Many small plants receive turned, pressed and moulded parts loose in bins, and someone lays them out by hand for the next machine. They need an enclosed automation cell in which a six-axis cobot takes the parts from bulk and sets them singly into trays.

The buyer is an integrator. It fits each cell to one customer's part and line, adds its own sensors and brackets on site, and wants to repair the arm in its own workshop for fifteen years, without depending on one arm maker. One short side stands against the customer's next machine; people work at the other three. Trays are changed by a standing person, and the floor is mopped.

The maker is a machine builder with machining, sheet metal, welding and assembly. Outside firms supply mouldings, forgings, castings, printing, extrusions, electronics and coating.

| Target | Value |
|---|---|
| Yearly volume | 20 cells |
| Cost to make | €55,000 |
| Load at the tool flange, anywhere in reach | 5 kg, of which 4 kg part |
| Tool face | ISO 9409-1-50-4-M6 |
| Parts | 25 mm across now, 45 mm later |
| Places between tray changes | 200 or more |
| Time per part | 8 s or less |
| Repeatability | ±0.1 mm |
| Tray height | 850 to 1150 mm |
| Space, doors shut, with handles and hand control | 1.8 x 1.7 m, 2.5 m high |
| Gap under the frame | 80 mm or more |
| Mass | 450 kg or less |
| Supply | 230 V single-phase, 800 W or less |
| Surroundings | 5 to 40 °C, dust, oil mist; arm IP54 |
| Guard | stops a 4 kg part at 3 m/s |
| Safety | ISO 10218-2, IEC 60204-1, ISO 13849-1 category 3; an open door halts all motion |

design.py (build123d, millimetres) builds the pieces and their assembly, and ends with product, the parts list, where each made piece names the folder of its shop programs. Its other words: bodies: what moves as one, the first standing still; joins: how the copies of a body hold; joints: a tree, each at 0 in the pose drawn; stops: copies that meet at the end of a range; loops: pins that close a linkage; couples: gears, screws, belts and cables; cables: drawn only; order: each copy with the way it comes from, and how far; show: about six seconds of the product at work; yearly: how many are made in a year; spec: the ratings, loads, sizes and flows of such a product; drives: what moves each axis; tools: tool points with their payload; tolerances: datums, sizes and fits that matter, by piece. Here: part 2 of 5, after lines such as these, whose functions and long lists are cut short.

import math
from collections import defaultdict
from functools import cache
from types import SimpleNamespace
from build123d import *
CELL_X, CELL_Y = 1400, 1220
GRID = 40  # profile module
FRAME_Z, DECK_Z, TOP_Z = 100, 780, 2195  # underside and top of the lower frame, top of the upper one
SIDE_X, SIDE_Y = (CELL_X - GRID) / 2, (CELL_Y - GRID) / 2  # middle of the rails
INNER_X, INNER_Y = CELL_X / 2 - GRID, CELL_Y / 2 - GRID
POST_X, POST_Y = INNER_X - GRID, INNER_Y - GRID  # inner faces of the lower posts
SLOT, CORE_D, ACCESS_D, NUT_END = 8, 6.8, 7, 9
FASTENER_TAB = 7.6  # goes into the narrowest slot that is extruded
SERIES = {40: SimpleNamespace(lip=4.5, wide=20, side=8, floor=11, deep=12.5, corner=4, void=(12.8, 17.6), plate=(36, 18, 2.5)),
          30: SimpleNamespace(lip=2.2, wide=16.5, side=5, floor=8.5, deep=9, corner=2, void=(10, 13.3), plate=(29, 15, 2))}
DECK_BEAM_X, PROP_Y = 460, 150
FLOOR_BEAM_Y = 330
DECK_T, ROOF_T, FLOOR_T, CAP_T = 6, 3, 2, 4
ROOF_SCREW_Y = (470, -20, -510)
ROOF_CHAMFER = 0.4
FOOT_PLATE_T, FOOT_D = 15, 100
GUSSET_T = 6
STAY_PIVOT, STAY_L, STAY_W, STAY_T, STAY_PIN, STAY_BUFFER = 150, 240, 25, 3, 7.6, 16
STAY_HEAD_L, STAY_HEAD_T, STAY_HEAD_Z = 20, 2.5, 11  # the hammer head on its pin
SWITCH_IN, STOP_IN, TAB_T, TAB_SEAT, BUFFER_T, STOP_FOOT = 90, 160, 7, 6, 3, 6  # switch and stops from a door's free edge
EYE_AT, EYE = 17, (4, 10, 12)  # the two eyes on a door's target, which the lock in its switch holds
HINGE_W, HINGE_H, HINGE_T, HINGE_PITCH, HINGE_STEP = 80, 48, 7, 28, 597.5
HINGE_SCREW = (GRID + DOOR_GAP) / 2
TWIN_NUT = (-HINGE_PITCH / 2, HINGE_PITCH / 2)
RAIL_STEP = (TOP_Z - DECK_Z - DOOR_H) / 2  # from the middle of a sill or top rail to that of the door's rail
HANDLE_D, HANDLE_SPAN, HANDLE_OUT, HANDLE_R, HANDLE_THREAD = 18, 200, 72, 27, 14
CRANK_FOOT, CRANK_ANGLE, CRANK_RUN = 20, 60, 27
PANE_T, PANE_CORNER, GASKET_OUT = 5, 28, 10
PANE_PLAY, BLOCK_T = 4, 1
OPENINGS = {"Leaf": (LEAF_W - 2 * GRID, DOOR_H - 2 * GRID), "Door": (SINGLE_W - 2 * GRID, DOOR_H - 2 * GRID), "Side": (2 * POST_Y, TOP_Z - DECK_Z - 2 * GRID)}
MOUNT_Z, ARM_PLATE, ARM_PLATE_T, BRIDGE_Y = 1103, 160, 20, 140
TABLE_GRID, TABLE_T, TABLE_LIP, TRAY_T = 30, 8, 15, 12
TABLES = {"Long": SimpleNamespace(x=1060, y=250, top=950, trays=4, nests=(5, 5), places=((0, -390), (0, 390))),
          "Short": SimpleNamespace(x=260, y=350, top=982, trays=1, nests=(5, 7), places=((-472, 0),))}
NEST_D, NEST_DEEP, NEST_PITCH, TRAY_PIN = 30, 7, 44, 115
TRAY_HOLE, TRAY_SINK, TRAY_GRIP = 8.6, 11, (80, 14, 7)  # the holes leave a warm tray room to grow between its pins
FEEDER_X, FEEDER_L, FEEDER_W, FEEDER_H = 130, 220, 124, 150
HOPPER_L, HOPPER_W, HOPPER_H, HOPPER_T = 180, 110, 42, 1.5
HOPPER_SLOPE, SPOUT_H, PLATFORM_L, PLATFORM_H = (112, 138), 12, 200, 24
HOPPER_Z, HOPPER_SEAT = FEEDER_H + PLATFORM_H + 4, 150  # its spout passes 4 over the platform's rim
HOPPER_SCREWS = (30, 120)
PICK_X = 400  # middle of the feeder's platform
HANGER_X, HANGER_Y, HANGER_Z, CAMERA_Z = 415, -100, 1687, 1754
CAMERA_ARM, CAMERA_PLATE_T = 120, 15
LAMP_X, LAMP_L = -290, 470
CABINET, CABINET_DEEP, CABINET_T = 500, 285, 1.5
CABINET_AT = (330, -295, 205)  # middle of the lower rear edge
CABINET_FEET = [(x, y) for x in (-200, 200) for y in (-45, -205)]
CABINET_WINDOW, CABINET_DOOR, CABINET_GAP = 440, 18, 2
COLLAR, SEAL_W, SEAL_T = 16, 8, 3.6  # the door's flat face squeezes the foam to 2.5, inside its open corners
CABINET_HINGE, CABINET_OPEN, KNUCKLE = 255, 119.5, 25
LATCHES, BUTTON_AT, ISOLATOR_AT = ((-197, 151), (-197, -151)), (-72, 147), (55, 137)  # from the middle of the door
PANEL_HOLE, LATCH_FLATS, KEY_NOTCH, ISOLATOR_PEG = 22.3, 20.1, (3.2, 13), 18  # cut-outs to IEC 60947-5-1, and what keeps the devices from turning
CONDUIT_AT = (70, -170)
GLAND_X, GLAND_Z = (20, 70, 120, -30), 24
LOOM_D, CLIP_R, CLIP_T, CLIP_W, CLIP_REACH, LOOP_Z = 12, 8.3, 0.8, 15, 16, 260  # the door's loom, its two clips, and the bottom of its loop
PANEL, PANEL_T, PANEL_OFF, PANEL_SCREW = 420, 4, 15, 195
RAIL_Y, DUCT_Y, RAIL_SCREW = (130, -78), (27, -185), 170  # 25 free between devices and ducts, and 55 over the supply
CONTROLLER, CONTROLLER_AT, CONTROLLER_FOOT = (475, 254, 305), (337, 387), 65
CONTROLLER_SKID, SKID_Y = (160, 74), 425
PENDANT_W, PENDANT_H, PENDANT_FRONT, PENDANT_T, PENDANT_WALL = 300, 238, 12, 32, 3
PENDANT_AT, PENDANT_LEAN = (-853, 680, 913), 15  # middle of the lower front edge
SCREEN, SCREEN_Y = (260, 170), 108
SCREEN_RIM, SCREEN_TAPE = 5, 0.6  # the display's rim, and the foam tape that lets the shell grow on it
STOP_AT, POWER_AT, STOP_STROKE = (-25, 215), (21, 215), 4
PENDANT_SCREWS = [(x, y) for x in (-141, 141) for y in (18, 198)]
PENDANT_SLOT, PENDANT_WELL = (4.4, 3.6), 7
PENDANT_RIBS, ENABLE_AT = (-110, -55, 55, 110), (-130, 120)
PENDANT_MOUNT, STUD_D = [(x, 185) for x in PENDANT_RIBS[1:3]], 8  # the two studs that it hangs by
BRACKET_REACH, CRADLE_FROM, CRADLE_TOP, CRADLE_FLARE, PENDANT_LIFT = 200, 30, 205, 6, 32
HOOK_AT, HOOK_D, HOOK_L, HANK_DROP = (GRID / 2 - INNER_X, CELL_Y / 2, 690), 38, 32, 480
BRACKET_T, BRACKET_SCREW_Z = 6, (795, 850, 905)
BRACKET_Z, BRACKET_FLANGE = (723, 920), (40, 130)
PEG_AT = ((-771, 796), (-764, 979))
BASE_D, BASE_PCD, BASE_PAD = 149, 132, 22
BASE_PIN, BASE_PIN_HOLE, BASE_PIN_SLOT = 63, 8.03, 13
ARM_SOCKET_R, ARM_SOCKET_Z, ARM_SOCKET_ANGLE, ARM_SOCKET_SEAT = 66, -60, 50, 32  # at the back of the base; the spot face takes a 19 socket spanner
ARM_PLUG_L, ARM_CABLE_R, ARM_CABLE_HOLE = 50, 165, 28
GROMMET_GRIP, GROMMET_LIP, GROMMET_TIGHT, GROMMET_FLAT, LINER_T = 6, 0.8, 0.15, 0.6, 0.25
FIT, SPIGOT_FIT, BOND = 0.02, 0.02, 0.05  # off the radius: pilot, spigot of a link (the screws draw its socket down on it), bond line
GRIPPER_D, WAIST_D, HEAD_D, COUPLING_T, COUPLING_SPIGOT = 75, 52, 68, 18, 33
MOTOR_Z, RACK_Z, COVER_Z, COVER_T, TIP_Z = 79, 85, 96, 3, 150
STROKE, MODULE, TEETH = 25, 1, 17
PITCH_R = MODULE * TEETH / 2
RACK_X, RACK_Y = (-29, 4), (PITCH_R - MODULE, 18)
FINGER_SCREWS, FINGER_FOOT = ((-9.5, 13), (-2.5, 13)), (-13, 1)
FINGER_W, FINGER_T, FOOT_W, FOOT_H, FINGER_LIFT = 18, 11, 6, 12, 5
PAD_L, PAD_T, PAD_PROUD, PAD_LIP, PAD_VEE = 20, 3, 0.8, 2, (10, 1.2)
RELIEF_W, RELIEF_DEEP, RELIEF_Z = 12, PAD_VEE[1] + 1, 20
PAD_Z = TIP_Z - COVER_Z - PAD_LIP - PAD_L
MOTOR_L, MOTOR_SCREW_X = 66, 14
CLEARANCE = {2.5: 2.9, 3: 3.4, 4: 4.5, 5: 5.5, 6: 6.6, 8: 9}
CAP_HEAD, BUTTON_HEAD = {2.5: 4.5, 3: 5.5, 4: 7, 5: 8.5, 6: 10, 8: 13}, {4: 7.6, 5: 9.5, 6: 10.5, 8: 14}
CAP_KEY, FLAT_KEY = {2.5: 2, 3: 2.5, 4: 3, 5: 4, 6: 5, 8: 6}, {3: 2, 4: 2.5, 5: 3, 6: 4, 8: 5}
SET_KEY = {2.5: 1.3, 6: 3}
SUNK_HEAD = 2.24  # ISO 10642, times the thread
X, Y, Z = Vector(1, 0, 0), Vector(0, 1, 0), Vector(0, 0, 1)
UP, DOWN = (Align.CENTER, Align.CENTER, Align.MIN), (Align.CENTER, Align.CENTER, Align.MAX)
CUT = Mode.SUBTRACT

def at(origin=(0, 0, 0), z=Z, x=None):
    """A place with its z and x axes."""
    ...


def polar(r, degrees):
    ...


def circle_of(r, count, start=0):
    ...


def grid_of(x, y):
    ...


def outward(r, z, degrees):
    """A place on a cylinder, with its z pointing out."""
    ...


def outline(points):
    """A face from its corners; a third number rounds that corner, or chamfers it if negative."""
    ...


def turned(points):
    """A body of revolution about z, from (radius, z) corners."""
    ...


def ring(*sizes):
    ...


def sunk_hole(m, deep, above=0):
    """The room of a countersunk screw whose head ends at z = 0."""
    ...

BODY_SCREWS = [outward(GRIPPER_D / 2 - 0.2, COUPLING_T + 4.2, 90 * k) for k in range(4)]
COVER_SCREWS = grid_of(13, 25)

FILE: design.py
def gripper_body_profile():
    wide, waist, head = GRIPPER_D / 2, WAIST_D / 2, HEAD_D / 2
    return [(COUPLING_SPIGOT, COUPLING_T, -0.5), (wide, COUPLING_T), (wide, 30, 6), (waist, 44, 14), (waist, 60, 14), (head, 74, 10), (head, COVER_Z), (10, COVER_Z), (10, MOTOR_Z, -0.3),
            (22, MOTOR_Z), (22, 41), (COUPLING_SPIGOT, 28)]


def make_gripper_body():
    with BuildPart() as body:
        add(turned(gripper_body_profile()))
        with Locations([(0, side * sum(RACK_Y) / 2, RACK_Z) for side in (-1, 1)]):  # guides of the racks
            Box(GRIPPER_D, RACK_Y[1] - RACK_Y[0] + 0.1, COVER_Z, align=UP, mode=CUT)
        with Locations([(side * MOTOR_SCREW_X, 0, COVER_Z) for side in (-1, 1)]):
            CounterBoreHole(CLEARANCE[3] / 2, 3, COVER_Z - RACK_Z, COVER_Z - MOTOR_Z)
        with Locations([(*p, COVER_Z) for p in COVER_SCREWS]):
            Hole(3 / 2, 6)
        add([place * sunk_hole(3, 6, 0.3) for place in BODY_SCREWS], mode=CUT)
    return body.part


def make_gripper_cover():
    """The ends of its slots stop the fingers."""
    with BuildPart() as cover:
        with BuildSketch():
            Circle(HEAD_D / 2)
            with PolarLocations(0, 2), Locations(((sum(FINGER_FOOT) + STROKE - 0.5) / 2, FINGER_SCREWS[0][1])):
                Rectangle(FINGER_FOOT[1] - FINGER_FOOT[0] + STROKE + 0.5, FOOT_W + 0.8, mode=CUT)
        extrude(amount=COVER_T)
        add([Pos(*p, COVER_T) * sunk_hole(3, COVER_T) for p in COVER_SCREWS], mode=CUT)
    return cover.part


BACKLASH, PINION_W = 0.1, 9


def flatted(play=0):
    """Section of the gear motor's 6 mm shaft with its flat."""
    with BuildSketch() as section:
        Circle(3 + play)
        with Locations((3.5 + play, 0)):
            Rectangle(2, 6, mode=CUT)
    return section.sketch


def make_pinion():
    base, root, tip = PITCH_R * math.cos(math.radians(20)), PITCH_R - 1.25 * MODULE, PITCH_R + MODULE
    involute = lambda r: math.degrees(math.tan(math.acos(base / r)) - math.acos(base / r))
    half = math.degrees((math.pi * MODULE / 2 - BACKLASH) / 2 / PITCH_R) + involute(PITCH_R)
    flank = [(r, half - involute(r)) for r in (base, PITCH_R, (PITCH_R + tip) / 2, tip)]
    with BuildPart() as pinion:
        with BuildSketch(mode=Mode.PRIVATE) as tooth:
            with BuildLine():
                for side in (-1, 1):
                    Spline([polar(r, side * a) for r, a in flank])
                Polyline(polar(base, -half), (0, 0), polar(base, half))
                ThreePointArc(polar(tip, -flank[-1][1]), (tip, 0), polar(tip, flank[-1][1]))
            make_face()
        with BuildSketch():
            Circle(root)
            with PolarLocations(0, TEETH):
                add(tooth.sketch)
            add(flatted(FIT), mode=CUT)
        extrude(amount=PINION_W)
    return pinion.part


RACK_H, RACK_PHASE = COVER_Z - RACK_Z - 0.06, 0.25


def make_rack(phase):
    """The two racks differ by half a tooth, as the pinion has an odd number."""
    step, lean = math.pi * MODULE, math.tan(math.radians(20))
    half = (step / 2 + BACKLASH) / 2
    with BuildPart() as rack:
        with Locations((sum(RACK_X) / 2, sum(RACK_Y) / 2)):
            Box(RACK_X[1] - RACK_X[0], RACK_Y[1] - RACK_Y[0], RACK_H, align=UP)
        gap = outline([(side * (half - deep * lean), PITCH_R + deep) for side, deep in ((-1, -1.1 * MODULE), (1, -1.1 * MODULE), (1, 1.25 * MODULE), (-1, 1.25 * MODULE))])
        extrude([Pos((k + phase) * step, 0) * gap for k in range(-9, 2)], RACK_H, mode=CUT)
        with Locations(FINGER_SCREWS):
            Hole(3 / 2)
    return rack.part


def blade_outline():
    """Corners (x, z) of a finger's blade; its pad grips at x = 0."""
    tip = TIP_Z - COVER_Z
    return [(0, FINGER_LIFT), (FINGER_T, FINGER_LIFT), (FINGER_T, tip - 26), (5, tip, 1.5), (PAD_PROUD, tip, 0.5), (PAD_PROUD, PAD_Z - 2), (0, PAD_Z - 12)]


def foot_outline():
    back, front = FINGER_FOOT
    return [(back, 0), (front, 0), (front, FINGER_LIFT, 1.8), (FINGER_T, FINGER_LIFT), (FINGER_T, FOOT_H), (back, FOOT_H)]


def make_finger():
    """z = 0 is the top of its rack."""
    y = FINGER_SCREWS[0][1]
    with BuildPart() as finger:
        extrude(Plane.XZ * outline(blade_outline()), FINGER_W / 2, both=True)
        with Locations((0, 0, FINGER_LIFT)):
            Box(FINGER_T, y, FOOT_H - FINGER_LIFT, align=Align.MIN)
        extrude(Plane.XZ.offset(-y) * outline(foot_outline()), FOOT_W / 2, both=True)
        with Locations(FINGER_SCREWS):
            Hole(CLEARANCE[3] / 2)
        with Locations((0, 0, PAD_Z)):
            Box(2 * PAD_T, FINGER_W, PAD_L, align=UP, mode=CUT)
        with BuildSketch(Plane.YZ):
            SlotCenterPoint((0, TIP_Z - COVER_Z), (0, RELIEF_Z), RELIEF_W)
        extrude(amount=RELIEF_DEEP, mode=CUT)
    return finger.part


def make_finger_pad():
    """A V along it centres round parts."""
    (wide, deep), half = PAD_VEE, FINGER_W / 2
    with BuildPart() as pad:
        extrude(outline([(0, -half), (PAD_T, -half), (PAD_T, half), (0, half), (0, wide / 2), (deep, 0), (0, -wide / 2)]), PAD_L)
    return pad.part


def make_gripper_motor():
    with BuildPart() as motor:
        add(turned([(0, -MOTOR_L), (16, -MOTOR_L, -1), (16, -40), (18, -40), (18, 0), (10 - FIT, 0), (10 - FIT, 2, -0.3), (3.03, 2), (3.03, -10), (0, -10)]))
        with Locations((-MOTOR_SCREW_X, 0), (MOTOR_SCREW_X, 0)):
            Hole(3 / 2, 6)
    return motor.part


def make_gripper_shaft():
    """The pinion stops at the end of the flat."""
    with BuildPart() as shaft, Locations((0, 0, seat := RACK_Z + 1 - MOTOR_Z)):
        Cylinder(3, seat + 10, align=DOWN)
        extrude(Pos(0, 0, seat) * flatted(), PINION_W)
    return shaft.part


# ======== Frame
def cores_of(w, h):
    grid = min(w, h, GRID)
    return [((i + 0.5) * grid - w / 2, (k + 0.5) * grid - h / 2) for i in range(w // grid) for k in range(h // grid)]


@cache
def profile_section(w, h):
    """Slotted profile with 8 mm slots, a core bore in each module, and voids in the corners and between the modules."""
    grid = min(w, h, GRID)
    s = SERIES[grid]
    half = [(SLOT / 2, 1), (SLOT / 2, -s.lip), (s.wide / 2, -s.lip), (s.wide / 2, -s.side), (s.floor / 2, -s.deep)]
    slot = outline(half + [(-u, v) for u, v in half[::-1]])
    half = [(7.5, -2.8), (7.5, -9), (13, -14.5), (13, -18.7 if min(w, h) > grid else -21)]
    between = outline(half + [(-u, v) for u, v in half[::-1]])
    near, far = (v - grid / 2 for v in s.void)
    corner = outline([(near, near), (far, near), (far, far, -0.3 * s.corner), (near, far)])
    with BuildSketch() as section:
        RectangleRounded(w, h, s.corner)
        for turn, long, short in ((0, w, h), (90, h, w), (180, w, h), (270, h, w)):
            side = Rot(0, 0, turn) * Pos(-long / 2, short / 2)
            add([side * Pos((k + 0.5) * grid, 0) * slot for k in range(long // grid)] + [side * Pos(k * grid, 0) * between for k in range(1, long // grid)] + [side * Pos(long, 0) * corner], mode=CUT)
        with Locations(cores_of(w, h)):
            Circle(CORE_D / 2, mode=CUT)
        if min(w, h) > grid:
            add(outline([(-18.7, -18.7, -9), (18.7, -18.7, -9), (18.7, 18.7, -9), (-18.7, 18.7, -9)]), mode=CUT)
    return section.sketch


def make_bar(kind):
    """A length of profile along z, with its tapped cores and cross holes."""
    w, h, length = BARS[kind]
    with BuildPart() as bar:
        extrude(profile_section(w, h), length, dir=Z)
        for place, along, d, deep, _ in sorted(BAR_HOLES[kind]):
            with Locations(at(place, along)):
                Cylinder(d / 2, deep, align=UP, mode=CUT)
    return bar.part


def make_end_cap(w, h):
    with BuildPart() as cap:
        with BuildSketch():
            RectangleRounded(w, h, SERIES[GRID].corner)
        extrude(amount=CAP_T)
        with Locations(cores_of(w, h)):
            Cylinder(CORE_D / 2 + 0.04, 8, align=DOWN)  # press fit in the profile's cores
    return cap.part


def make_foot_plate():
    with BuildPart() as plate:
        with BuildSketch():
            RectangleRounded(2 * GRID, 2 * GRID, SERIES[GRID].corner)
            Circle(16 / 2, mode=CUT)
        extrude(amount=FOOT_PLATE_T)
        add([Pos(*p, FOOT_PLATE_T) * sunk_hole(8, FOOT_PLATE_T) for p in cores_of(2 * GRID, 2 * GRID)], mode=CUT)
    return plate.part


def make_foot_pad():
    return turned([(0, 0), (FOOT_D / 2, 0), (FOOT_D / 2, 16, 10), (14, 27), (9, 27), (9, 12), (0, 12)])


def make_foot_stem():
    with BuildPart() as stem:
        add(turned([(0, 12), (9, 12, 6), (9, 30), (8, 32), (8, 130, -1), (0, 130)]))
        for z, high in ((33, 9), (46, 8)):
            with BuildSketch(Plane.XY.offset(z)):
                RegularPolygon(12, 6, major_radius=False)
            extrude(amount=high)
    return stem.part


def make_gusset():
    """In the corner between the planes x = 0 and z = 0."""
    with BuildPart() as gusset:
        extrude(Plane.XZ * outline([(0, 0), (GRID, 0), (GRID, GUSSET_T + 2), (GUSSET_T + 2, GRID), (0, GRID)]), GRID / 2 - 1, both=True)
        with Locations((GUSSET_T + GRID / 2, 0, GUSSET_T)):
            Box(GRID, GRID - 10, GRID, align=UP, mode=CUT)
        with Locations(at((GRID / 2, 0, 0)), at((0, 0, GRID / 2), X)):
            Cylinder(CLEARANCE[6] / 2, GUSSET_T, align=UP, mode=CUT)
    return gusset.part


def make_gusset_cap():
    low = GUSSET_T + 2
    with BuildPart() as cap:
        extrude(Plane.XZ * outline([(GRID, low), (GRID, low + 4), (low + 4, GRID), (low, GRID)]), GRID / 2 - 1, both=True)
        extrude(Plane.XZ * outline([(GRID - 6, low + 6), (low + 6, GRID - 6), (low + 3, GRID - 9), (GRID - 9, low + 3)]), GRID / 2 - 5, both=True)
    return cap.part


DECK_SCREWS = [(x, y) for x in (-DECK_BEAM_X, -1.5 * GRID, 1.5 * GRID, DECK_BEAM_X) for y in (-545, -220, 220, 545)]
ROOF_SCREWS = [(side * SIDE_X, -side * y) for side in (-1, 1) for y in ROOF_SCREW_Y] + [(-250, HANGER_Y), (250, HANGER_Y)]
FLOOR_SCREWS = grid_of(200, FLOOR_BEAM_Y)
FEEDER_SCREWS = [(FEEDER_X + x, y) for x in (20, FEEDER_L - 20) for y in (8 - FEEDER_W / 2, FEEDER_W / 2 - 8)]
CONDUIT_XY = (CABINET_AT[0] + CONDUIT_AT[0], CABINET_AT[1] + CONDUIT_AT[1])
DECK_EARTH, HOOD_EARTH, BASE_EARTH = (330, -480), (260, -490), (380, -360)  # on the deck: wire from the cabinet, straps to the hood and to the lower frame
ARM_CABLE_XY = polar(ARM_CABLE_R, ARM_SOCKET_ANGLE)


def table_legs(table):
    return grid_of((table.x - TABLE_GRID) / 2, (table.y - TABLE_GRID) / 2)


def make_deck():
    with BuildPart() as deck:
        with BuildSketch():
            Rectangle(2 * INNER_X - 2, 2 * INNER_Y - 2)
            RectangleRounded(ARM_PLATE + 6, 2 * (BRIDGE_Y + CAP_T) + 6, 4, mode=CUT)
            with Locations(CONDUIT_XY):
                Circle(26, mode=CUT)
            with Locations([(x + u, y + v) for table in TABLES.values() for x, y in table.places for u, v in table_legs(table)]):
                Circle(CLEARANCE[8] / 2, mode=CUT)
            with Locations(ARM_CABLE_XY):  # passes the arm's plug
                Circle(ARM_CABLE_HOLE / 2, mode=CUT)
            with Locations(*FEEDER_SCREWS, DECK_EARTH, HOOD_EARTH, BASE_EARTH):
                Circle(6 / 2, mode=CUT)
        extrude(amount=DECK_T)
        add([Pos(*p, DECK_T) * sunk_hole(6, DECK_T) for p in DECK_SCREWS], mode=CUT)
    return deck.part


def make_roof():
    with BuildPart() as roof:
        with BuildSketch():
            RectangleRounded(CELL_X, CELL_Y, 4)
            with Locations(ROOF_SCREWS):
                Circle(CLEARANCE[6] / 2, mode=CUT)
        extrude(amount=ROOF_T)
        chamfer([edge for face in roof.faces().filter_by(Plane.XY) for edge in face.outer_wire().edges()], ROOF_CHAMFER)
    return roof.part


FLOOR_W = INNER_X - GRID / 2


def make_floor_sheet():
    with BuildPart() as sheet:
        with BuildSketch():
            Rectangle(FLOOR_W - 4, 2 * POST_Y - 4)
            with Locations(FLOOR_SCREWS):
                Circle(CLEARANCE[6] / 2, mode=CUT)
        extrude(amount=FLOOR_T)
    return sheet.part


ARM_PLATE_SCREWS, ARM_PLATE_SINK = grid_of(1.5 * GRID, 1.5 * GRID) + grid_of(GRID / 2, 1.5 * GRID), 11


def make_arm_plate():
    """Takes the arm's base: four M8 on a 132 circle and two 8 mm pins."""
    with BuildPart() as plate:
        Box(ARM_PLATE, ARM_PLATE, ARM_PLATE_T, align=DOWN)
        with Locations(ARM_PLATE_SCREWS):
            CounterBoreHole(CLEARANCE[8] / 2, 7.5, ARM_PLATE_SINK)
        with PolarLocations(BASE_PCD / 2, 4):
            Hole(8 / 2)
        with PolarLocations(BASE_PIN, 2, 30):
            Hole(7.98 / 2)
    return plate.part


# ======== Doors
def make_pane(kind):
    """Its corners are cut off to clear the fastener plates."""
    x, y = ((size - PANE_PLAY - block) / 2 + SERIES[GRID].deep for size, block in zip(OPENINGS[kind], (0, BLOCK_T)))
    with BuildPart() as pane:
        extrude(outline([(*p, -PANE_CORNER) for p in ((-x, -y), (x, -y), (x, y), (-x, y))]), PANE_T / 2, both=True)
    return pane.part


def make_pane_gasket(kind):
    """One for each side of a pane. It is rolled in from the face once the frame is shut, which squeezes its foot from 1.9 to 1.5.
    The growing pane slides on its slip-coated lips, which are drawn solid"""
    (w, h), lip, low = OPENINGS[kind], SERIES[GRID].lip, PANE_T / 2 - 0.4
    with BuildPart() as gasket, Locations((0, 0, low)):
        Box(w + 2 * lip, h, SLOT / 2 - low, align=UP)
        Box(w - 6, h + 2 * lip, SLOT / 2 - low, align=UP)
        Box(w, h, SLOT - low, align=UP)
        Box(w - 2 * GASKET_OUT, h - 2 * GASKET_OUT, GRID, mode=CUT)
    return gasket.part


def make_setting_block():
    """Lies between the pane's lower edge and the slot's floor"""
    with BuildPart() as block:
        Box(100, PANE_T, BLOCK_T, align=UP)
    return block.part


def make_hinge_leaf(moving):
    """The pin lies along y at z = HINGE_T."""
    side, third = (1 if moving else -1), HINGE_H / 3
    pin = at((0, 0, HINGE_T), Y)
    with BuildPart() as leaf:
        extrude(outline([(side * 2, -HINGE_H / 2), (side * HINGE_W / 2, -HINGE_H / 2, 5), (side * HINGE_W / 2, HINGE_H / 2, 5), (side * 2, HINGE_H / 2)]), HINGE_T)
        with Locations(pin):
            if moving:
                with Locations((0, 0, -third), (0, 0, third)):
                    Cylinder(6.3, third + 0.1, mode=CUT)
                Cylinder(6, third - 0.1)
                Cylinder(3.03, HINGE_H, mode=CUT)
            else:
                Cylinder(6, HINGE_H)
                Cylinder(6.3, third, mode=CUT)
                Cylinder(3, HINGE_H)
        add([Pos(side * HINGE_SCREW, y, HINGE_T) * sunk_hole(6, HINGE_T) for y in (-HINGE_PITCH / 2, HINGE_PITCH / 2)], mode=CUT)
    return leaf.part


def handle_path(cranked):
    """The centre line of a bow handle with its feet on z = 0; a cranked one leans toward -x."""
    lean = Vector(-math.sin(math.radians(CRANK_ANGLE)), 0, math.cos(math.radians(CRANK_ANGLE))) if cranked else Z
    edges, tops = [], []
    for side in (-1, 1):
        foot = Y * (side * HANDLE_SPAN / 2)
        p = foot + Z * (CRANK_FOOT if cranked else HANDLE_OUT - HANDLE_R)
        edges.append(Edge.make_line(foot, p))
        if cranked:
            q = p + (Z + lean) * (HANDLE_R * math.tan(math.radians(CRANK_ANGLE / 2)))
            edges += [Edge.make_tangent_arc(p, Z, q), Edge.make_line(q, p := q + lean * CRANK_RUN)]
        tops.append(p + (lean - Y * side) * HANDLE_R)
        edges.append(Edge.make_tangent_arc(p, lean, tops[-1]))
    return Wire([*edges, Edge.make_line(*tops)])


def make_handle(cranked):
    with BuildPart() as handle:
        with BuildSketch(), Locations((0, -HANDLE_SPAN / 2)):
            Circle(HANDLE_D / 2)
        sweep(path=handle_path(cranked))
        with Locations((0, -HANDLE_SPAN / 2), (0, HANDLE_SPAN / 2)):
            Cylinder(6 / 2, HANDLE_THREAD, align=UP, mode=CUT)
    return handle.part


def make_door_switch():
    """On the inner face of a top rail, with y up; its nose hangs 2 behind the target on the door, and takes in the target's eyes with room for the door's swing.
    The sprung bolt that runs through them is left off; a key put in through the gap over the door draws it by hand"""
    nose = TAB_T + 2
    with BuildPart() as switch:
        extrude(Plane.YZ * outline([(14, 0), (14, 20, 3), (-14, 20), (-14, 26, 3), (-GRID - 18, 26, 3), (-GRID - 18, nose), (-16, nose), (-16, 0)]), 30, both=True)
        with Locations((-22, 0), (22, 0)):
            Box(12, SLOT - 0.2, 2, align=DOWN)
        with Locations([(side * EYE_AT, -RAIL_STEP, nose) for side in (-1, 1)]):
            Box(EYE[0] + 4, EYE[1] + 3, EYE[2], align=UP, mode=CUT)
        with Locations((0, -RAIL_STEP / 2, nose)):
            Cylinder(4 / 2, 6, align=UP, mode=CUT)
        Hole(CLEARANCE[6] / 2)
    return switch.part


def make_door_stop():
    """On the inner face of a sill or top rail, with -y toward the door; the magnet in its nose draws the door's strike against the buffer"""
    nose, end = TAB_T + BUFFER_T, -RAIL_STEP - 12
    with BuildPart() as stop:
        extrude(Plane.YZ * outline([(12, 0), (12, STOP_FOOT), (-8, STOP_FOOT), (-8, nose + 8, 3), (end, nose + 8, 3), (end, nose), (-18, nose), (-18, 0)]), 22, both=True)
        with Locations([(x, 0) for x in TWIN_NUT]):
            Hole(CLEARANCE[6] / 2)
    return stop.part


def make_door_buffer():
    with BuildPart() as buffer, Locations((0, -RAIL_STEP, TAB_T)):
        Box(40, 20, BUFFER_T, align=UP)
    return buffer.part


def make_stay_pivot():
    return turned([(0, -10), (3, -10, -0.5), (3, 0), (9, 0), (9, 0.6), (4, 0.6), (4, 2.7), (7, 2.7), (7, 3.8), (0, 3.8)])


def make_stay_arm():
    """Lies in the gap under the door; its pin runs in the slot of the door's bottom rail.
    The pin's hammer head lies along the slot while the door is shut, and turns behind the lips as it opens"""
    under = 0.65
    with BuildPart() as arm:
        with BuildSketch(Plane.XY.offset(under)):
            SlotCenterPoint((STAY_L / 2, 0), (0, 0), STAY_W)
        extrude(amount=STAY_T)
        with Locations((0, 0, under + STAY_T)):
            CounterBoreHole(4.04, 7.2, 1, STAY_T)
        with Locations((STAY_L, 0, under)):
            Cylinder(STAY_PIN / 2, STAY_HEAD_Z - under, align=UP)
        with BuildSketch(Plane.XY.offset(STAY_HEAD_Z)), Locations((STAY_L, 0)):
            SlotOverall(STAY_HEAD_L, STAY_PIN)
        extrude(amount=STAY_HEAD_T)
    return arm.part


def make_stay_buffer():
    """Fills the slot, whose mouth is at z = 0, and is 0.4 wider than it."""
    s = SERIES[GRID]
    half = [(SLOT / 2 + 0.2, 0), (SLOT / 2 + 0.2, -s.lip), (s.wide / 2 + 0.2, -s.lip), (s.wide / 2 + 0.2, -s.side), (s.floor / 2 + 0.2, -s.deep)]
    with BuildPart() as buffer:
        extrude(Plane.YZ * outline(half + [(-u, v) for u, v in half[::-1]]), STAY_BUFFER / 2, both=True)
    return buffer.part


def make_slot_tab(long, wide, sunk=True):
    """A small flat case on one screw, keyed in the slot; a button head spares brittle plastic the wedge of a countersunk one."""
    with BuildPart() as tab:
        with BuildSketch():
            RectangleRounded(long, wide, 3)
        extrude(amount=TAB_T)
        Box(long, SLOT - 0.2, 2, align=DOWN)
        with Locations((0, 0, TAB_T)):
            if sunk:
                add(sunk_hole(6, TAB_T + 2), mode=CUT)
            else:
                CounterBoreHole(CLEARANCE[6] / 2, 6, TAB_T - TAB_SEAT)
    return tab.part


def make_door_target():
    """Its two eyes stand clear of its screw, and go into the door switch."""
    with BuildPart() as target:
        add(make_slot_tab(50, 24))
        with Locations([(side * EYE_AT, 0, TAB_T) for side in (-1, 1)]):
            Box(*EYE, align=UP)
        with Locations(at((0, 0, TAB_T + 7), X)):
            Cylinder(5 / 2, 50, mode=CUT)
    return target.part


# ======== Tables, feeder and camera
def table_screws(table):
    return grid_of(table.x / 2 - 100, (table.y - TABLE_GRID) / 2)


def tray_places(table):
    return [((k + 0.5) / table.trays - 0.5) * table.x for k in range(table.trays)]


def make_table_plate(kind):
    table = TABLES[kind]
    with BuildPart() as plate:
        with BuildSketch():
            RectangleRounded(table.x + 2 * TABLE_LIP, table.y + 2 * TABLE_LIP, 3)
            with Locations([(x + side * TRAY_PIN, 0) for x in tray_places(table) for side in (-1, 1)]):
                Circle(7.98 / 2, mode=CUT)
        extrude(amount=TABLE_T)
        add([Pos(*p, TABLE_T) * sunk_hole(6, TABLE_T) for p in table_screws(table)], mode=CUT)
    return plate.part


def tray_size(kind):
    return TABLES[kind].x / TABLES[kind].trays - 5, TABLES[kind].y


def make_tray(kind):
    with BuildPart() as tray:
        with BuildSketch():
            RectangleRounded(*tray_size(kind), 6)
        extrude(amount=-TRAY_T)
        with GridLocations(NEST_PITCH, NEST_PITCH, *TABLES[kind].nests):
            Hole(NEST_D / 2, NEST_DEEP)
        with Locations([at((side * TRAY_PIN, 0, -TRAY_T), -Z) for side in (-1, 1)]):  # the pins stand 4 high and guide over 2, so a tilted tray comes free
            CounterSinkHole(TRAY_HOLE / 2, TRAY_SINK / 2, counter_sink_angle=90)
        if kind == "Short":  # finger recesses under its free sides
            long, deep, high = TRAY_GRIP
            with BuildSketch(Plane.XY.offset(-TRAY_T)), GridLocations(0, TABLES[kind].y, 1, 2):
                RectangleRounded(long, 2 * deep, 8)
            extrude(amount=high, mode=CUT)
    return tray.part


def make_table_knob():
    """Ball knob under the short table, on a stud in the rail's slot."""
    return turned([(0, -8), (3, -8), (3, 0), (9, 0), (9, 12), (5, 14), (5, 20), (13, 22, 6), (13, 44, 11), (0, 44)])


def make_feeder():
    """Three-axis vibrating feeder, with the seat of the hopper at one end and the lit pick platform at the other."""
    end = PICK_X - FEEDER_X + PLATFORM_L / 2
    with BuildPart() as feeder:
        extrude(Plane.XZ * outline([(0, 0), (FEEDER_L, 0), (FEEDER_L, FEEDER_H - 24), (end, FEEDER_H - 24), (end, FEEDER_H),
                                    (HOPPER_SEAT, FEEDER_H), (HOPPER_SEAT, HOPPER_Z), (0, HOPPER_Z)]), FEEDER_W / 2 - 16, both=True)
        with Locations((FEEDER_L / 2, 0)):
            Box(FEEDER_L, FEEDER_W, 10, align=UP)
        with Locations([(x - FEEDER_X, y) for x, y in FEEDER_SCREWS]):
            Hole(CLEARANCE[6] / 2, 10)
        with Locations([(x, 0, HOPPER_Z) for x in HOPPER_SCREWS]):
            Hole(4 / 2, 8)
    return feeder.part


def make_feeder_platform():
    with BuildPart() as platform:
        Box(PLATFORM_L, FEEDER_W, PLATFORM_H, align=UP)
        with Locations((0, 0, 6)):
            Box(PLATFORM_L - 8, FEEDER_W - 8, PLATFORM_H, align=UP, mode=CUT)
    return platform.part


def channel(wide, high, t):
    """The section of a sheet bent to a U, with an inside radius of one thickness."""
    return outline([(-wide / 2, high), (-wide / 2, 0, 2 * t), (wide / 2, 0, 2 * t), (wide / 2, high), (wide / 2 - t, high), (wide / 2 - t, t, t), (t - wide / 2, t, t), (t - wide / 2, high)])


def make_hopper():
    """A chute that is shut at the back; the feeder shakes the parts along it and over its spout."""
    t, (high, low) = HOPPER_T, HOPPER_SLOPE
    relief = 2 * t + 0.5
    with BuildPart() as hopper:
        extrude(Plane.YZ.offset(relief) * channel(HOPPER_W, HOPPER_H, t), HOPPER_L - relief)
        extrude(Plane.XZ * outline([(0, HOPPER_H), (0, 0, 2 * t), (4 * t, 0), (4 * t, t), (t, t, t), (t, HOPPER_H)]), HOPPER_W / 2 - relief, both=True)
        extrude(Plane.XZ * outline([(high, HOPPER_H), (HOPPER_L, HOPPER_H), (HOPPER_L, SPOUT_H), (low, SPOUT_H)]), HOPPER_W, both=True, mode=CUT)
        with Locations([(x, 0) for x in HOPPER_SCREWS]):
            Hole(CLEARANCE[4] / 2)
    return hopper.part


CAMERA_ARM_SCREWS, CAMERA_PLATE_SCREWS = [(-GRID / 2, y) for y in (-GRID / 2, GRID / 2)], [(GRID / 2, y) for y in (-48, 48)]


def make_camera_plate():
    with BuildPart() as plate:
        with BuildSketch():
            RectangleRounded(2 * GRID, 3 * GRID, 2)
            with Locations(CAMERA_PLATE_SCREWS):
                Circle(CLEARANCE[6] / 2, mode=CUT)
        extrude(amount=CAMERA_PLATE_T)
        add([Pos(*p, CAMERA_PLATE_T) * sunk_hole(8, CAMERA_PLATE_T) for p in CAMERA_ARM_SCREWS], mode=CUT)
    return plate.part


def make_camera():
    """On its foot, with y up and the lens looking down."""
    with BuildPart() as camera:
        with Locations((8, 0)):
            Box(48, 60, 6, align=UP)
        with Locations((0, 10, 6)):
            Box(29, 50, 29, align=UP)
        with Locations(at((0, -15, 20.5), -Y)):
            Cylinder(13.5, 45, align=UP)
        with Locations((23, -GRID / 2), (23, GRID / 2)):
            Hole(CLEARANCE[6] / 2)
    return camera.part


def make_lamp():
    with BuildPart() as lamp:
        extrude(Plane.YZ * outline([(-16, 0), (16, 0), (16, 40, 12), (-16, 40, 12)]), LAMP_L / 2, both=True)
        Box(LAMP_L + 40, 24, 2, align=UP)
        with Locations((-LAMP_L / 2 - 11, 0), (LAMP_L / 2 + 11, 0)):
            Hole(CLEARANCE[6] / 2)
    return lamp.part


# ======== Switch cabinet: its pieces are drawn with z toward the door and y up
CASE_DEEP, LATCH_DEEP = CABINET_DEEP - CABINET_T, CABINET_DOOR + CABINET_GAP + CABINET_T


def make_cabinet_shell():
    with BuildPart() as shell:
        extrude(Plane.XZ * channel(CABINET, CASE_DEEP, CABINET_T), CABINET / 2 - CABINET_T, both=True)
        with Locations([(x, GLAND_Z - CABINET / 2) for x in GLAND_X]):
            Hole(20.3 / 2, CABINET_T)
    return shell.part


def make_cabinet_end(holes, d):
    """Top or bottom, drawn as it lies."""
    with BuildPart() as end:
        extrude(outline([(-CABINET / 2, 0, 2 * CABINET_T), (CABINET / 2, 0, 2 * CABINET_T), (CABINET / 2, -CASE_DEEP), (-CABINET / 2, -CASE_DEEP)]), CABINET_T)
        with Locations(holes):
            Hole(d / 2)
    return end.part


def make_cabinet_top():
    return make_cabinet_end([CONDUIT_AT], 50.5)


def make_cabinet_bottom():
    return make_cabinet_end(CABINET_FEET, CLEARANCE[8])


def make_square_frame(outer, inner, t):
    with BuildPart() as frame:
        with BuildSketch():
            Rectangle(outer, outer)
            RectangleRounded(inner, inner, 3, mode=CUT)
        extrude(amount=t)
    return frame.part


def make_cabinet_collar():
    """One of four mitred tubes round the window, which carry the seal."""
    end = (CABINET_WINDOW + COLLAR) / 2
    with BuildPart() as tube:
        with BuildSketch(Plane.YZ):
            RectangleRounded(COLLAR, COLLAR, 2)
            offset(amount=-CABINET_T, mode=CUT)
        extrude(amount=end + COLLAR, both=True)
        for side in (-1, 1):
            split(bisect_by=Plane((side * end, 0, 0), z_dir=(-side, 1, 0)))
    return tube.part

def make_cabinet_door():
    """Its outer face is at z = 0 and the folded edges point up."""
    with BuildPart() as door:
        for plane in (Plane.XZ, Plane.YZ):
            extrude(plane * channel(CABINET, CABINET_DOOR, CABINET_T), CABINET / 2 - 2 * CABINET_T - 0.5, both=True)
        with BuildSketch(mode=Mode.PRIVATE) as flatted_hole:
            Circle(PANEL_HOLE / 2)
            Rectangle(LATCH_FLATS, PANEL_HOLE + 1, mode=Mode.INTERSECT)
        with BuildSketch():
            with Locations([(x, -y) for x, y in LATCHES]):
                add(flatted_hole.sketch)
            with Locations((BUTTON_AT[0], -BUTTON_AT[1])):
                Circle(PANEL_HOLE / 2)
                Rectangle(*KEY_NOTCH, align=(Align.CENTER, Align.MAX))
            with Locations((ISOLATOR_AT[0], -ISOLATOR_AT[1])):
                Circle(PANEL_HOLE / 2)
                with Locations(grid_of(ISOLATOR_PEG, ISOLATOR_PEG)):
                    Circle(5.3 / 2)
        extrude(amount=CABINET_T, mode=CUT)
    return door.part


def make_cabinet_hinge(moving):
    """A knuckle of the weld-on hinge, along z, with a tab toward the case or the door."""
    with BuildPart() as hinge:
        Cylinder(4.8, KNUCKLE, align=UP if moving else DOWN)
        with Locations((-3, -7 if moving else 8)):
            Box(4, 14 if moving else 16, KNUCKLE, align=UP if moving else DOWN)
        Hole(2.53 if moving else 2.48)
    return hinge.part


def make_cabinet_hinge_pin():
    return turned([(0, -KNUCKLE), (2.5, -KNUCKLE, -0.5), (2.5, KNUCKLE + 0.1), (4, KNUCKLE + 0.1), (4, KNUCKLE + 2, 1), (0, KNUCKLE + 2)])


def make_latch_body():
    with BuildPart() as body:
        Cylinder(22 / 2, LATCH_DEEP, align=DOWN)
        Box(LATCH_FLATS - 0.3, 24, LATCH_DEEP, align=DOWN, mode=Mode.INTERSECT)
        extrude(outline([(-17, -27, 12), (17, -27, 12), (17, 25, 5), (-17, 25, 5)]), 7)
        Hole(7.03)
    return body.part


def make_latch_insert():
    with BuildPart() as insert:
        with Locations((0, 0, 7)):
            Cylinder(7, LATCH_DEEP + 7, align=DOWN)
            Cylinder(9, 1.5, align=UP)
            Box(3, 10, 8, mode=CUT)
    return insert.part


def make_latch_tongue():
    """Its ramp is twice as high as the seal's squeeze, and draws the door in."""
    with BuildPart() as tongue:
        with BuildSketch(Plane.XY.offset(-LATCH_DEEP - 2.2)) as plan:
            SlotCenterPoint((-11.5, 0), (0, 0), 18)
        extrude(plan.sketch, -1.3)
        extrude(plan.sketch, 2.2, taper=65)
    return tongue.part


LOCK_T, CONTACT_T, LUG_T, LUG_END = 0.7, 1.4, 0.8, (10, 0, 12)


def make_earth_lug():
    """Ring terminal with its barrel bent up."""
    with BuildPart() as lug:
        Cylinder(6, LUG_T, align=UP)
        with Locations((LUG_END[0] / 2, 0)):
            Box(LUG_END[0], 5, LUG_T, align=UP)
        with Locations(LUG_END):
            Cylinder(2.8, LUG_END[2], align=DOWN)
        Hole(6.4 / 2)
    return lug.part


CLIP_EYE = at((CLIP_REACH, 0, CLIP_R), Y)


def make_loom_clip():
    """A steel band whose two tabs one screw draws together"""
    with BuildPart() as clip:
        with BuildSketch():
            Circle(CLIP_W / 2)
            Rectangle(CLIP_REACH, CLIP_W, align=(Align.MIN, Align.CENTER))
            Circle(6.4 / 2, mode=CUT)
        extrude(amount=2 * CLIP_T)
        with Locations(CLIP_EYE):
            Cylinder(CLIP_R, CLIP_W)
            Cylinder(CLIP_R - CLIP_T, CLIP_W, mode=CUT)
    return clip.part


def make_clip_lining():
    with BuildPart() as lining, Locations(CLIP_EYE):
        add(ring(LOOM_D / 2 - GROMMET_TIGHT, CLIP_R - CLIP_T, -CLIP_W / 2 - 2, CLIP_W / 2 + 2, 0.5))
    return lining.part


def make_panel_nut(m):
    with BuildPart() as nut:
        with BuildSketch():
            RegularPolygon(m / 2 + 2.5, 6, major_radius=False)
            Circle(m / 2, mode=CUT)
        extrude(amount=5)
    return nut.part


def make_contact_block(w, h, deep):
    """Screws onto a panel device from behind."""
    with BuildPart() as block:
        Cylinder(14, 6, align=UP)
        with Locations((0, 0, 6)):
            Box(w, h, deep - 6, align=UP)
        Cylinder(22 / 2, 12, align=UP, mode=CUT)
    return block.part


def make_isolator_knob():
    with BuildPart() as knob:
        add(turned([(0, -12), (11, -12), (11, 0), (41, 0), (40, 13), (38, 13), (38, 14.5), (40, 14.5), (39, 22, 4), (0, 22)]))
        with BuildSketch():  # legend plate
            RectangleRounded(84, 84, 3)
        extrude(amount=1.5)
        extrude(Pos(0, 0, 22) * outline([(-9, -40, 3), (9, -40, 3), (6, 36, 3), (-6, 36, 3)]), 16)
        with Locations((0, 0, 38)):  # the handle's screw
            Hole(3, 5)
        with Locations([outward(41, 8, angle) for angle in (90, 180)]):  # padlock eyes
            Hole(4, 10)
        with Locations(grid_of(ISOLATOR_PEG, ISOLATOR_PEG)):  # four pegs take the hand's torque into the door
            Cylinder(5 / 2, 5, align=DOWN)
    return knob.part


def make_twin_button():
    with BuildPart() as button:
        with BuildSketch():
            SlotOverall(55, 30, rotation=90)
        extrude(amount=11)
        Box(22, 11, 14, align=UP)
        Cylinder(22 / 2, 12, align=DOWN)
        Box(KEY_NOTCH[0] - 0.3, KEY_NOTCH[1] - 0.3, CABINET_T - 0.1, align=(Align.CENTER, Align.MIN, Align.MAX))
    return button.part


def make_button_key():
    with BuildPart() as key:
        extrude(Pos(0, 0, 11) * outline([(-11, 6), (11, 6), (11, 24, 10), (-11, 24, 10)]), 3)
    return key.part


def make_gland(m, spanner, high, bore):
    with BuildPart() as gland:
        add(turned([(0, -8), (m / 2, -8), (m / 2, 0), (spanner / 2 - 0.5, 0), (spanner / 2 - 0.5, high, m / 4), (0, high)]))
        for z in (0, high / 3):
            with BuildSketch(Plane.XY.offset(z)):
                RegularPolygon(spanner / 2, 6, major_radius=False)
            extrude(amount=high / 4)
        Hole(bore / 2)
    return gland.part


# Place and diameter of the cables in the conduit: feeder's supply and network, earth, light bar, door switches, camera
CONDUIT_WAYS, CONDUIT_H = list(zip(circle_of(12, 6, 180), (5, 5, 3.5, 4, 4, 5))), 86


def make_conduit_insert():
    """Seals the conduit's mouth and grips each cable."""
    with BuildPart() as insert:
        Cylinder(21.5, 15, align=DOWN)
        for p, d in CONDUIT_WAYS:
            with Locations(p):
                Hole(d / 2)
    return insert.part


def make_conduit():
    return turned([(21, -9), (25, -9), (25, 0), (29, 0), (29, 4), (25.5, 4), (25.5, CONDUIT_H, 1), (21, CONDUIT_H, 1)])


def make_mounting_panel():
    with BuildPart() as panel:
        with BuildSketch():
            RectangleRounded(PANEL, PANEL, 4)
            with Locations(grid_of(PANEL_SCREW, PANEL_SCREW)):
                Circle(CLEARANCE[6] / 2, mode=CUT)
            with Locations([(side * RAIL_SCREW, y) for side in (-1, 1) for y in RAIL_Y + DUCT_Y]):
                Circle(4 / 2, mode=CUT)
        extrude(amount=PANEL_T)
    return panel.part


def make_mounting_rail():
    """EN 60715, 35 x 7.5."""
    half = [(13.5, 0), (13.5, 6.5), (17.5, 6.5), (17.5, 7.5), (12.5, 7.5), (12.5, 1)]
    with BuildPart() as rail:
        extrude(Plane.YZ * outline(half + [(-u, v) for u, v in half[::-1]]), RAIL_SCREW + 10, both=True)
        with Locations((-RAIL_SCREW, 0), (RAIL_SCREW, 0)):
            Hole(CLEARANCE[4] / 2)
    return rail.part


def make_wiring_duct():
    with BuildPart() as duct:
        extrude(Plane.YZ * outline([(-15, 0), (15, 0), (15, 50), (13.5, 50), (13.5, 1.5), (-13.5, 1.5), (-13.5, 50), (-15, 50)]), RAIL_SCREW + 10, both=True)
        with Locations((0, 0, 12)), GridLocations(20, 0, 17, 1):
            Box(8, 30, 50, align=UP, mode=CUT)
        with Locations((-RAIL_SCREW, 0), (RAIL_SCREW, 0)):
            Hole(CLEARANCE[4] / 2)
    return duct.part


# What sits on the two rails: rail, place along it, width, height, depth, grams, finish, name as sold
DEVICES = {"Breaker": (0, 140, 36, 85, 70, 220, "white plastic", "circuit breaker 230 V C10, 2-pole, rail clip"),
           "Power supply": (0, 80, 63, 125, 114, 1000, "aluminium", "rail power supply 230 V to 24 V 10 A 240 W, rail clip"),
           "Stop relay": (0, 20, 22.5, 100, 115, 190, "yellow plastic", "safety relay 24 V 2 W for stop buttons, two channels, contacts at once and after 0.5 s, rail clip"),
           "Door relay": (0, -10, 22.5, 100, 115, 190, "yellow plastic", "safety relay 24 V 2 W for guard switches, two channels, contacts at once and after 0.5 s, watched start, rail clip"),
           "Fuse module": (0, -35, 18, 90, 100, 110, "light grey plastic", "electronic fuse module 24 V, four channels of 1 to 4 A, rail clip"),
           "Terminals": (0, -100, 104, 60, 48, 200, "grey plastic", "terminal block set for 24 V, 20 x 2.5 mm2 with earth terminals, rail clip"),
           "Mains terminals": (1, 160, 30, 70, 55, 70, "yellow plastic", "incoming terminals 230 V 32 A, L + N + PE, under a finger-safe cover, rail clip"),
           "Vision computer": (1, 95, 70, 130, 140, 1500, "black paint", "fanless industrial PC 24 V 60 W, rail clip"),
           "Network switch": (1, 30, 30, 110, 80, 250, "dark grey paint", "Ethernet switch 24 V 4 W, 5 ports with PoE, rail clip"),
           "IO block": (1, -80, 120, 100, 70, 400, "light grey plastic", "fieldbus I/O block 24 V 5 W, 16 in, 16 out, rail clip")}


def make_rail_device(kind):
    _, _, w, h, deep, *_ = DEVICES[kind]
    with BuildPart() as device:
        extrude(Plane.YZ * outline([(-h / 2, 4), (-14, 4), (-14, 6.5), (-17.5, 6.5), (-17.5, 7.5), (17.5, 7.5), (17.5, 6.5), (14, 6.5), (14, 4), (h / 2, 4),
                                    (h / 2, deep - 16), (h / 2 - 14, deep - 16), (h / 2 - 14, deep), (14 - h / 2, deep), (14 - h / 2, deep - 16), (-h / 2, deep - 16)]), w / 2, both=True)
    return device.part


# ======== Arm controller, key switch and pendant
VENTS = [at((side * CONTROLLER[0] / 2, 0, CONTROLLER_FOOT + CONTROLLER[2] - 83), X * side) for side in (-1, 1)]
VENT_SCREWS = ((-67, 0), (67, 0))
VENT_HOLES = [vent * Pos(*p) for vent in VENTS for p in VENT_SCREWS]


def make_controller():
    w, deep, h = CONTROLLER
    with BuildPart() as case:
        with Locations((0, 0, CONTROLLER_FOOT)):
            Box(w, deep, h, align=UP)
        fillet(case.edges().filter_by(Axis.X), 8)
        with Locations((0, deep / 2 - 20, CONTROLLER_FOOT + h / 2)):  # seam of its door
            Box(w, 2, h, mode=CUT)
            Box(w - 6, 2, h - 6)
        with Locations(VENT_HOLES):
            Hole(4 / 2, 6)
    return case.part


def make_controller_skid():
    reach, arch = CONTROLLER_SKID[1], CONTROLLER_FOOT - 8
    half = [(reach - 6, arch), (reach - 10, 0), (reach + 22, 0), (reach + 14, CONTROLLER_FOOT)]
    with BuildPart() as skid:
        extrude(Plane.YZ * outline(half + [(-u, v) for u, v in half[::-1]]), 14, both=True)
        with Locations((0, -reach), (0, reach)):
            Cylinder(6 / 2, 15, align=UP, mode=CUT)
    return skid.part


def make_controller_vent():
    with BuildPart() as vent:
        Box(150, 150, 8, align=UP)
        fillet(vent.edges().filter_by(Axis.Z), 8)
        with Locations((0, 0, 8)), GridLocations(0, 14, 1, 9):
            Box(116, 6, 6, mode=CUT)
        add([Pos(*p, 8) * sunk_hole(4, 8) for p in VENT_SCREWS], mode=CUT)
    return vent.part


def make_key_box():
    with BuildPart() as box:
        Box(72, 80, 56, align=UP)
        fillet(box.edges().filter_by(Axis.Z), 5)
        with Locations((0, -5, 56)):
            Cylinder(15, 8, align=UP)
            Box(3, 20, 30, align=UP)
        with Locations((-26, 23, 56), (26, 23, 56)):
            CounterBoreHole(CLEARANCE[6] / 2, 5.8, 50)
        with Locations((-28, -32, 56), (28, -32, 56)):  # lid screws
            Hole(3.5, 2)
        with Locations(at((36, -5, 14), X)):  # knock-out
            Hole(8, 1.5)
    return box.part


def pendant_outline(inset=0):
    x, low, top = PENDANT_W / 2 - inset, inset, PENDANT_H - inset
    return outline([(-x, low, 16 - inset), (x, low, 16 - inset), (x, top - 24, 18 - inset), (72, top, 60 - inset), (-72, top, 60 - inset), (-x, top - 24, 18 - inset)])


def make_pendant_front():
    with BuildPart() as front:
        extrude(pendant_outline(), -PENDANT_FRONT)
        fillet(front.edges().group_by(Axis.Z)[-1], 4)
        extrude(Pos(0, 0, -PENDANT_WALL) * pendant_outline(PENDANT_WALL), -PENDANT_FRONT, mode=CUT)
        with Locations([(*p, -PENDANT_FRONT) for p in PENDANT_SCREWS]):
            Cylinder(4.5, PENDANT_FRONT - 2, align=UP)
            Cylinder(2, 8, align=UP, mode=CUT)
        with Locations((0, SCREEN_Y)):
            Box(*SCREEN, 4 * PENDANT_WALL, mode=CUT)
        with Locations(STOP_AT):
            Hole(22.4 / 2, PENDANT_WALL)
        with Locations(POWER_AT):
            Hole(12.4 / 2, PENDANT_WALL)
    return front.part


PENDANT_LEAD_Z, PENDANT_LEAD_IN, PENDANT_LEAD_L = -20.4, 10, 236


def make_pendant_back():
    """Its four screw slots point to their middle, so that it centres on the front shell however each of them has shrunk."""
    deep, middle = PENDANT_T - PENDANT_FRONT, sum(y for _, y in PENDANT_SCREWS) / len(PENDANT_SCREWS)
    with BuildPart() as back:
        extrude(Pos(0, 0, -PENDANT_T) * pendant_outline(), deep)
        fillet(back.edges().group_by(Axis.Z)[0], 4)
        extrude(Pos(0, 0, PENDANT_WALL - PENDANT_T) * pendant_outline(PENDANT_WALL), deep, mode=CUT)
        with BuildSketch(Plane.XY.offset(PENDANT_WALL - PENDANT_T)):
            with Locations([(x, PENDANT_H / 2) for x in PENDANT_RIBS]):
                Rectangle(4, PENDANT_H)
            add(pendant_outline(1), mode=Mode.INTERSECT)
        extrude(amount=9)
        with Locations([(*p, -PENDANT_FRONT) for p in PENDANT_SCREWS]):
            Cylinder(PENDANT_WELL / 2 + 1.5, deep - 2, align=DOWN)
        with Locations([at((*p, -PENDANT_T), -Z) for p in PENDANT_SCREWS]):
            Hole(PENDANT_WELL / 2, deep - 6)
        with BuildSketch(Plane.XY.offset(-PENDANT_FRONT)):
            with Locations([Pos(x, y) * Rot(0, 0, math.degrees(math.atan2(y - middle, x))) for x, y in PENDANT_SCREWS]):
                SlotOverall(*PENDANT_SLOT)
        extrude(amount=-deep, mode=CUT)
        with Locations([(*p, -PENDANT_T) for p in PENDANT_MOUNT]):
            Cylinder(5.5, 11, align=UP)
            Cylinder(2.5, 9, align=UP, mode=CUT)
        with Locations(at((0, 0, PENDANT_LEAD_Z), Y)):
            Cylinder(12.4 / 2, 4 * PENDANT_WALL, mode=CUT)
        with Locations((*ENABLE_AT, -PENDANT_T)):
            Hole(12.4 / 2, PENDANT_WALL)
    return back.part


def make_pendant_screen():
    with BuildPart() as screen, Locations((0, SCREEN_Y)):
        Box(SCREEN[0] - 0.6, SCREEN[1] - 0.6, PENDANT_WALL + SCREEN_TAPE, align=DOWN)
        with Locations((0, 0, -PENDANT_WALL - SCREEN_TAPE)):
            Box(*(side + 2 * SCREEN_RIM for side in SCREEN), 10, align=DOWN)
            Box(150, 100, 16, align=DOWN)
    return screen.part


def make_screen_tape():
    with BuildPart() as tape:
        with BuildSketch(Plane.XY.offset(-PENDANT_WALL)), Locations((0, SCREEN_Y)):
            Rectangle(*(side + 2 * SCREEN_RIM for side in SCREEN))
            Rectangle(*SCREEN, mode=CUT)
        extrude(amount=-SCREEN_TAPE)
    return tape.part


def make_stop_button():
    return turned([(0, -5), (7.95, -5), (7.95, 2 + STOP_STROKE), (10, 2 + STOP_STROKE), (10, 12), (15, 12), (14, 26, 4), (0, 27)])


def make_stop_collar():
    return turned([(0, -13), (11, -13), (11, 0), (17, 0), (17, 2), (8, 2), (8, -5 - STOP_STROKE), (0, -5 - STOP_STROKE)])


def make_power_button():
    return turned([(0, -14), (6, -14), (6, 0), (9, 0), (9, 2, 1), (0, 2)])


def make_pendant_lead():
    """The lead under the pendant, with its bend guard, ferrite and plug."""
    return turned([(0, -PENDANT_LEAD_IN), (6, -PENDANT_LEAD_IN), (6, 0), (8, 0), (8, 4), (4, 16), (4, 58), (7, 70), (8, 90), (3.5, 93), (3.5, 210), (7, 216), (7, 228), (4.5, 228),
                   (4.5, PENDANT_LEAD_L), (0, PENDANT_LEAD_L)])


PENDANT = at(PENDANT_AT, (-math.cos(math.radians(PENDANT_LEAN)), 0, math.sin(math.radians(PENDANT_LEAN))), -Y)
OUTER_POST_X = -CELL_X / 2 - GRID  # outer face of the pendant's post


def make_pendant_bracket():
    """A cheek with one flange on the post and one behind the pendant, whose studs drop into two open slots; drawn where it hangs."""
    t, x, y = BRACKET_T, OUTER_POST_X, INNER_Y
    (foot, knee), (first, last) = BRACKET_Z, BRACKET_FLANGE
    behind = PENDANT * Pos(PENDANT_AT[1] - y, 0, -PENDANT_T)
    low, low_in, high = ((behind * Pos(0, v, w)).position for v, w in ((first, -2 * t), (first, -2 * t - 2), (last, -2 * t)))
    with BuildPart() as bracket:
        extrude(Plane.XZ.offset(-y) * outline([(x - 2 * t, foot), (x - 2 * t, knee), (x - 14, knee), (x - 14, high.Z - 4), (high.X, high.Z), (low.X, low.Z), (low_in.X, low_in.Z),
                                              (x - 61, knee), (x - 51, 820), (x - 54, foot, 3)]), -t)
        extrude(Pos(x, y, foot) * outline([(-2 * t, 0), (0, 0, 2 * t), (0, 38), (-t, 38), (-t, t, t), (-2 * t, t)]), knee - foot)
        extrude(behind * Pos(0, last, 0) * (Plane.XZ * outline([(0, -2 * t), (0, 0, 2 * t), (-BRACKET_REACH, 0), (-BRACKET_REACH, -t), (-t, -t, t), (-t, -2 * t)])), last - first)
        with Locations([at((x, y + GRID / 2, z), X) for z in BRACKET_SCREW_Z]):
            Cylinder(CLEARANCE[8] / 2, 4 * t, mode=CUT)
        extrude(behind * outline([(-CRADLE_FROM, last), (-CRADLE_FROM, CRADLE_TOP, 6), (-BRACKET_REACH, CRADLE_TOP, 6), (-BRACKET_REACH, last)]), -t)
        for u, v in PENDANT_MOUNT:
            half = [(STUD_D / 2 + 0.4, v - STUD_D / 2, STUD_D / 2), (STUD_D / 2 + 0.4, CRADLE_TOP - CRADLE_FLARE), (STUD_D, CRADLE_TOP)]
            extrude(PENDANT * Pos(u, 0, -PENDANT_T) * outline(half + [(-a, *rest) for a, *rest in half[::-1]]), -t, mode=CUT)
        with Locations([at((u, y, z), Y) for u, z in PEG_AT]):
            Cylinder(6 / 2, 4 * t, mode=CUT)
    return bracket.part


def make_pendant_stud():
    neck = BRACKET_T + 0.5
    return turned([(0, -7), (2, -7, -0.4), (2, 0), (STUD_D / 2, 0), (STUD_D / 2, neck), (STUD_D, neck, -1), (STUD_D, neck + 3, 1), (0, neck + 3)])


def make_cable_hook():
    r = HOOK_D / 2
    return turned([(0, -9), (3, -9), (3, 0), (r, 0), (r, HOOK_L), (r + 7, HOOK_L + 2), (r + 7, HOOK_L + 6, 2), (0, HOOK_L + 6)])


def make_cable_peg():
    return turned([(0, -9), (3, -9), (3, 0), (9, 0), (9, 8), (12, 10), (12, 16, 2), (0, 16)])


# ======== Fasteners
def make_screw(head, m, length):
    if head == "Cap":
        top, key, crown = m, CAP_KEY[m], [(m / 2, 0), (CAP_HEAD[m] / 2, 0), (CAP_HEAD[m] / 2, m, -0.1 * m)]
    elif head == "Button":
        top, key, r = 0.55 * m, FLAT_KEY[m], BUTTON_HEAD[m] / 2
        crown = [(m / 2, 0), (r, 0), (r, 0.15 * top), (0.9 * r, 0.4 * top), (0.45 * r, top)]
    elif head == "Set":
        top, key, crown = 0, SET_KEY[m], [(m / 2, 0, -0.1 * m)]
    else:
        top, key, crown = 0, FLAT_KEY[m], [(m / 2, (1 - SUNK_HEAD) * m / 2), (SUNK_HEAD * m / 2, 0)]
    with BuildPart() as screw:
        add(turned([(0, -length), (m / 2, -length, -0.1 * m), *crown, (0, top)]))
        with BuildSketch(Plane.XY.offset(top)):
            RegularPolygon(key / 2, 6, major_radius=False)
        extrude(amount=-(0.55 if head == "Cap" else 0.35) * m, mode=CUT)
    return screw.part


def make_slot_nut(m, holes=(0,), thick=6.4, grid=GRID):
    """Its shoulders bear under the slot's lips at z = 0; the slot runs along x. A sprung ball on the slot's floor keeps it where it is put."""
    half, floor = [(3.9, 1.2), (3.9, 0), (6.75, 0), (6.75, 2.4 - thick), (4.3, -thick)], SERIES[grid].lip - SERIES[grid].deep
    with BuildPart() as nut:
        extrude(Plane.YZ * outline(half + [(-u, v) for u, v in half[::-1]]), max(holes) + NUT_END, both=True)
        with Locations([(x, 0) for x in holes]):
            Hole(m / 2)
        with Locations((max(holes) + NUT_END - 2.2, 0)):
            add(turned([(0, floor), (1.5, floor, -1), (1.5, -thick), (0, -thick)]))
    return nut.part


def make_fastener_plate(grid):
    """Spreads an end screw's pull over the lips of a slot that runs along x. Its two tabs reach into the slots of the butting bar, keep it from turning,
    and cut through the anodising with their teeth, so that all bars are earthed together; the teeth are left off"""
    s = SERIES[grid]
    long, wide, t = s.plate
    with BuildPart() as plate:
        Box(long, wide, t, align=UP)
        with GridLocations(long - t, 0, 2, 1):
            Box(t, FASTENER_TAB, s.lip + 2.5, align=DOWN)
        Hole(8.4 / 2)
    return plate.part


def make_hammer_nut():
    with BuildPart() as nut:
        extrude(outline([(-3.85, -7.5), (3.85, -7.5, 3), (3.85, 7.5), (-3.85, 7.5, 3)]), -4)
        Cylinder(3.85, 3, align=UP)
        Hole(6 / 2)
    return nut.part


def make_dowel(d, length):
    return turned([(0, 0), (d / 2, 0, -0.1 * d), (d / 2, length, -0.1 * d), (0, length)])


# ======== Layout: where each copy goes, and in which order
PLACES, BODIES, BAR_HOLES = defaultdict(list), defaultdict(list, frame=[]), defaultdict(set)
JOINS, JOINTS, STOPS, LOOPS, COUPLES, DRIVES, CABLES, ALL_BARS = [], [], [], [], [], [], [], []
UPPER_H = TOP_Z - DECK_Z
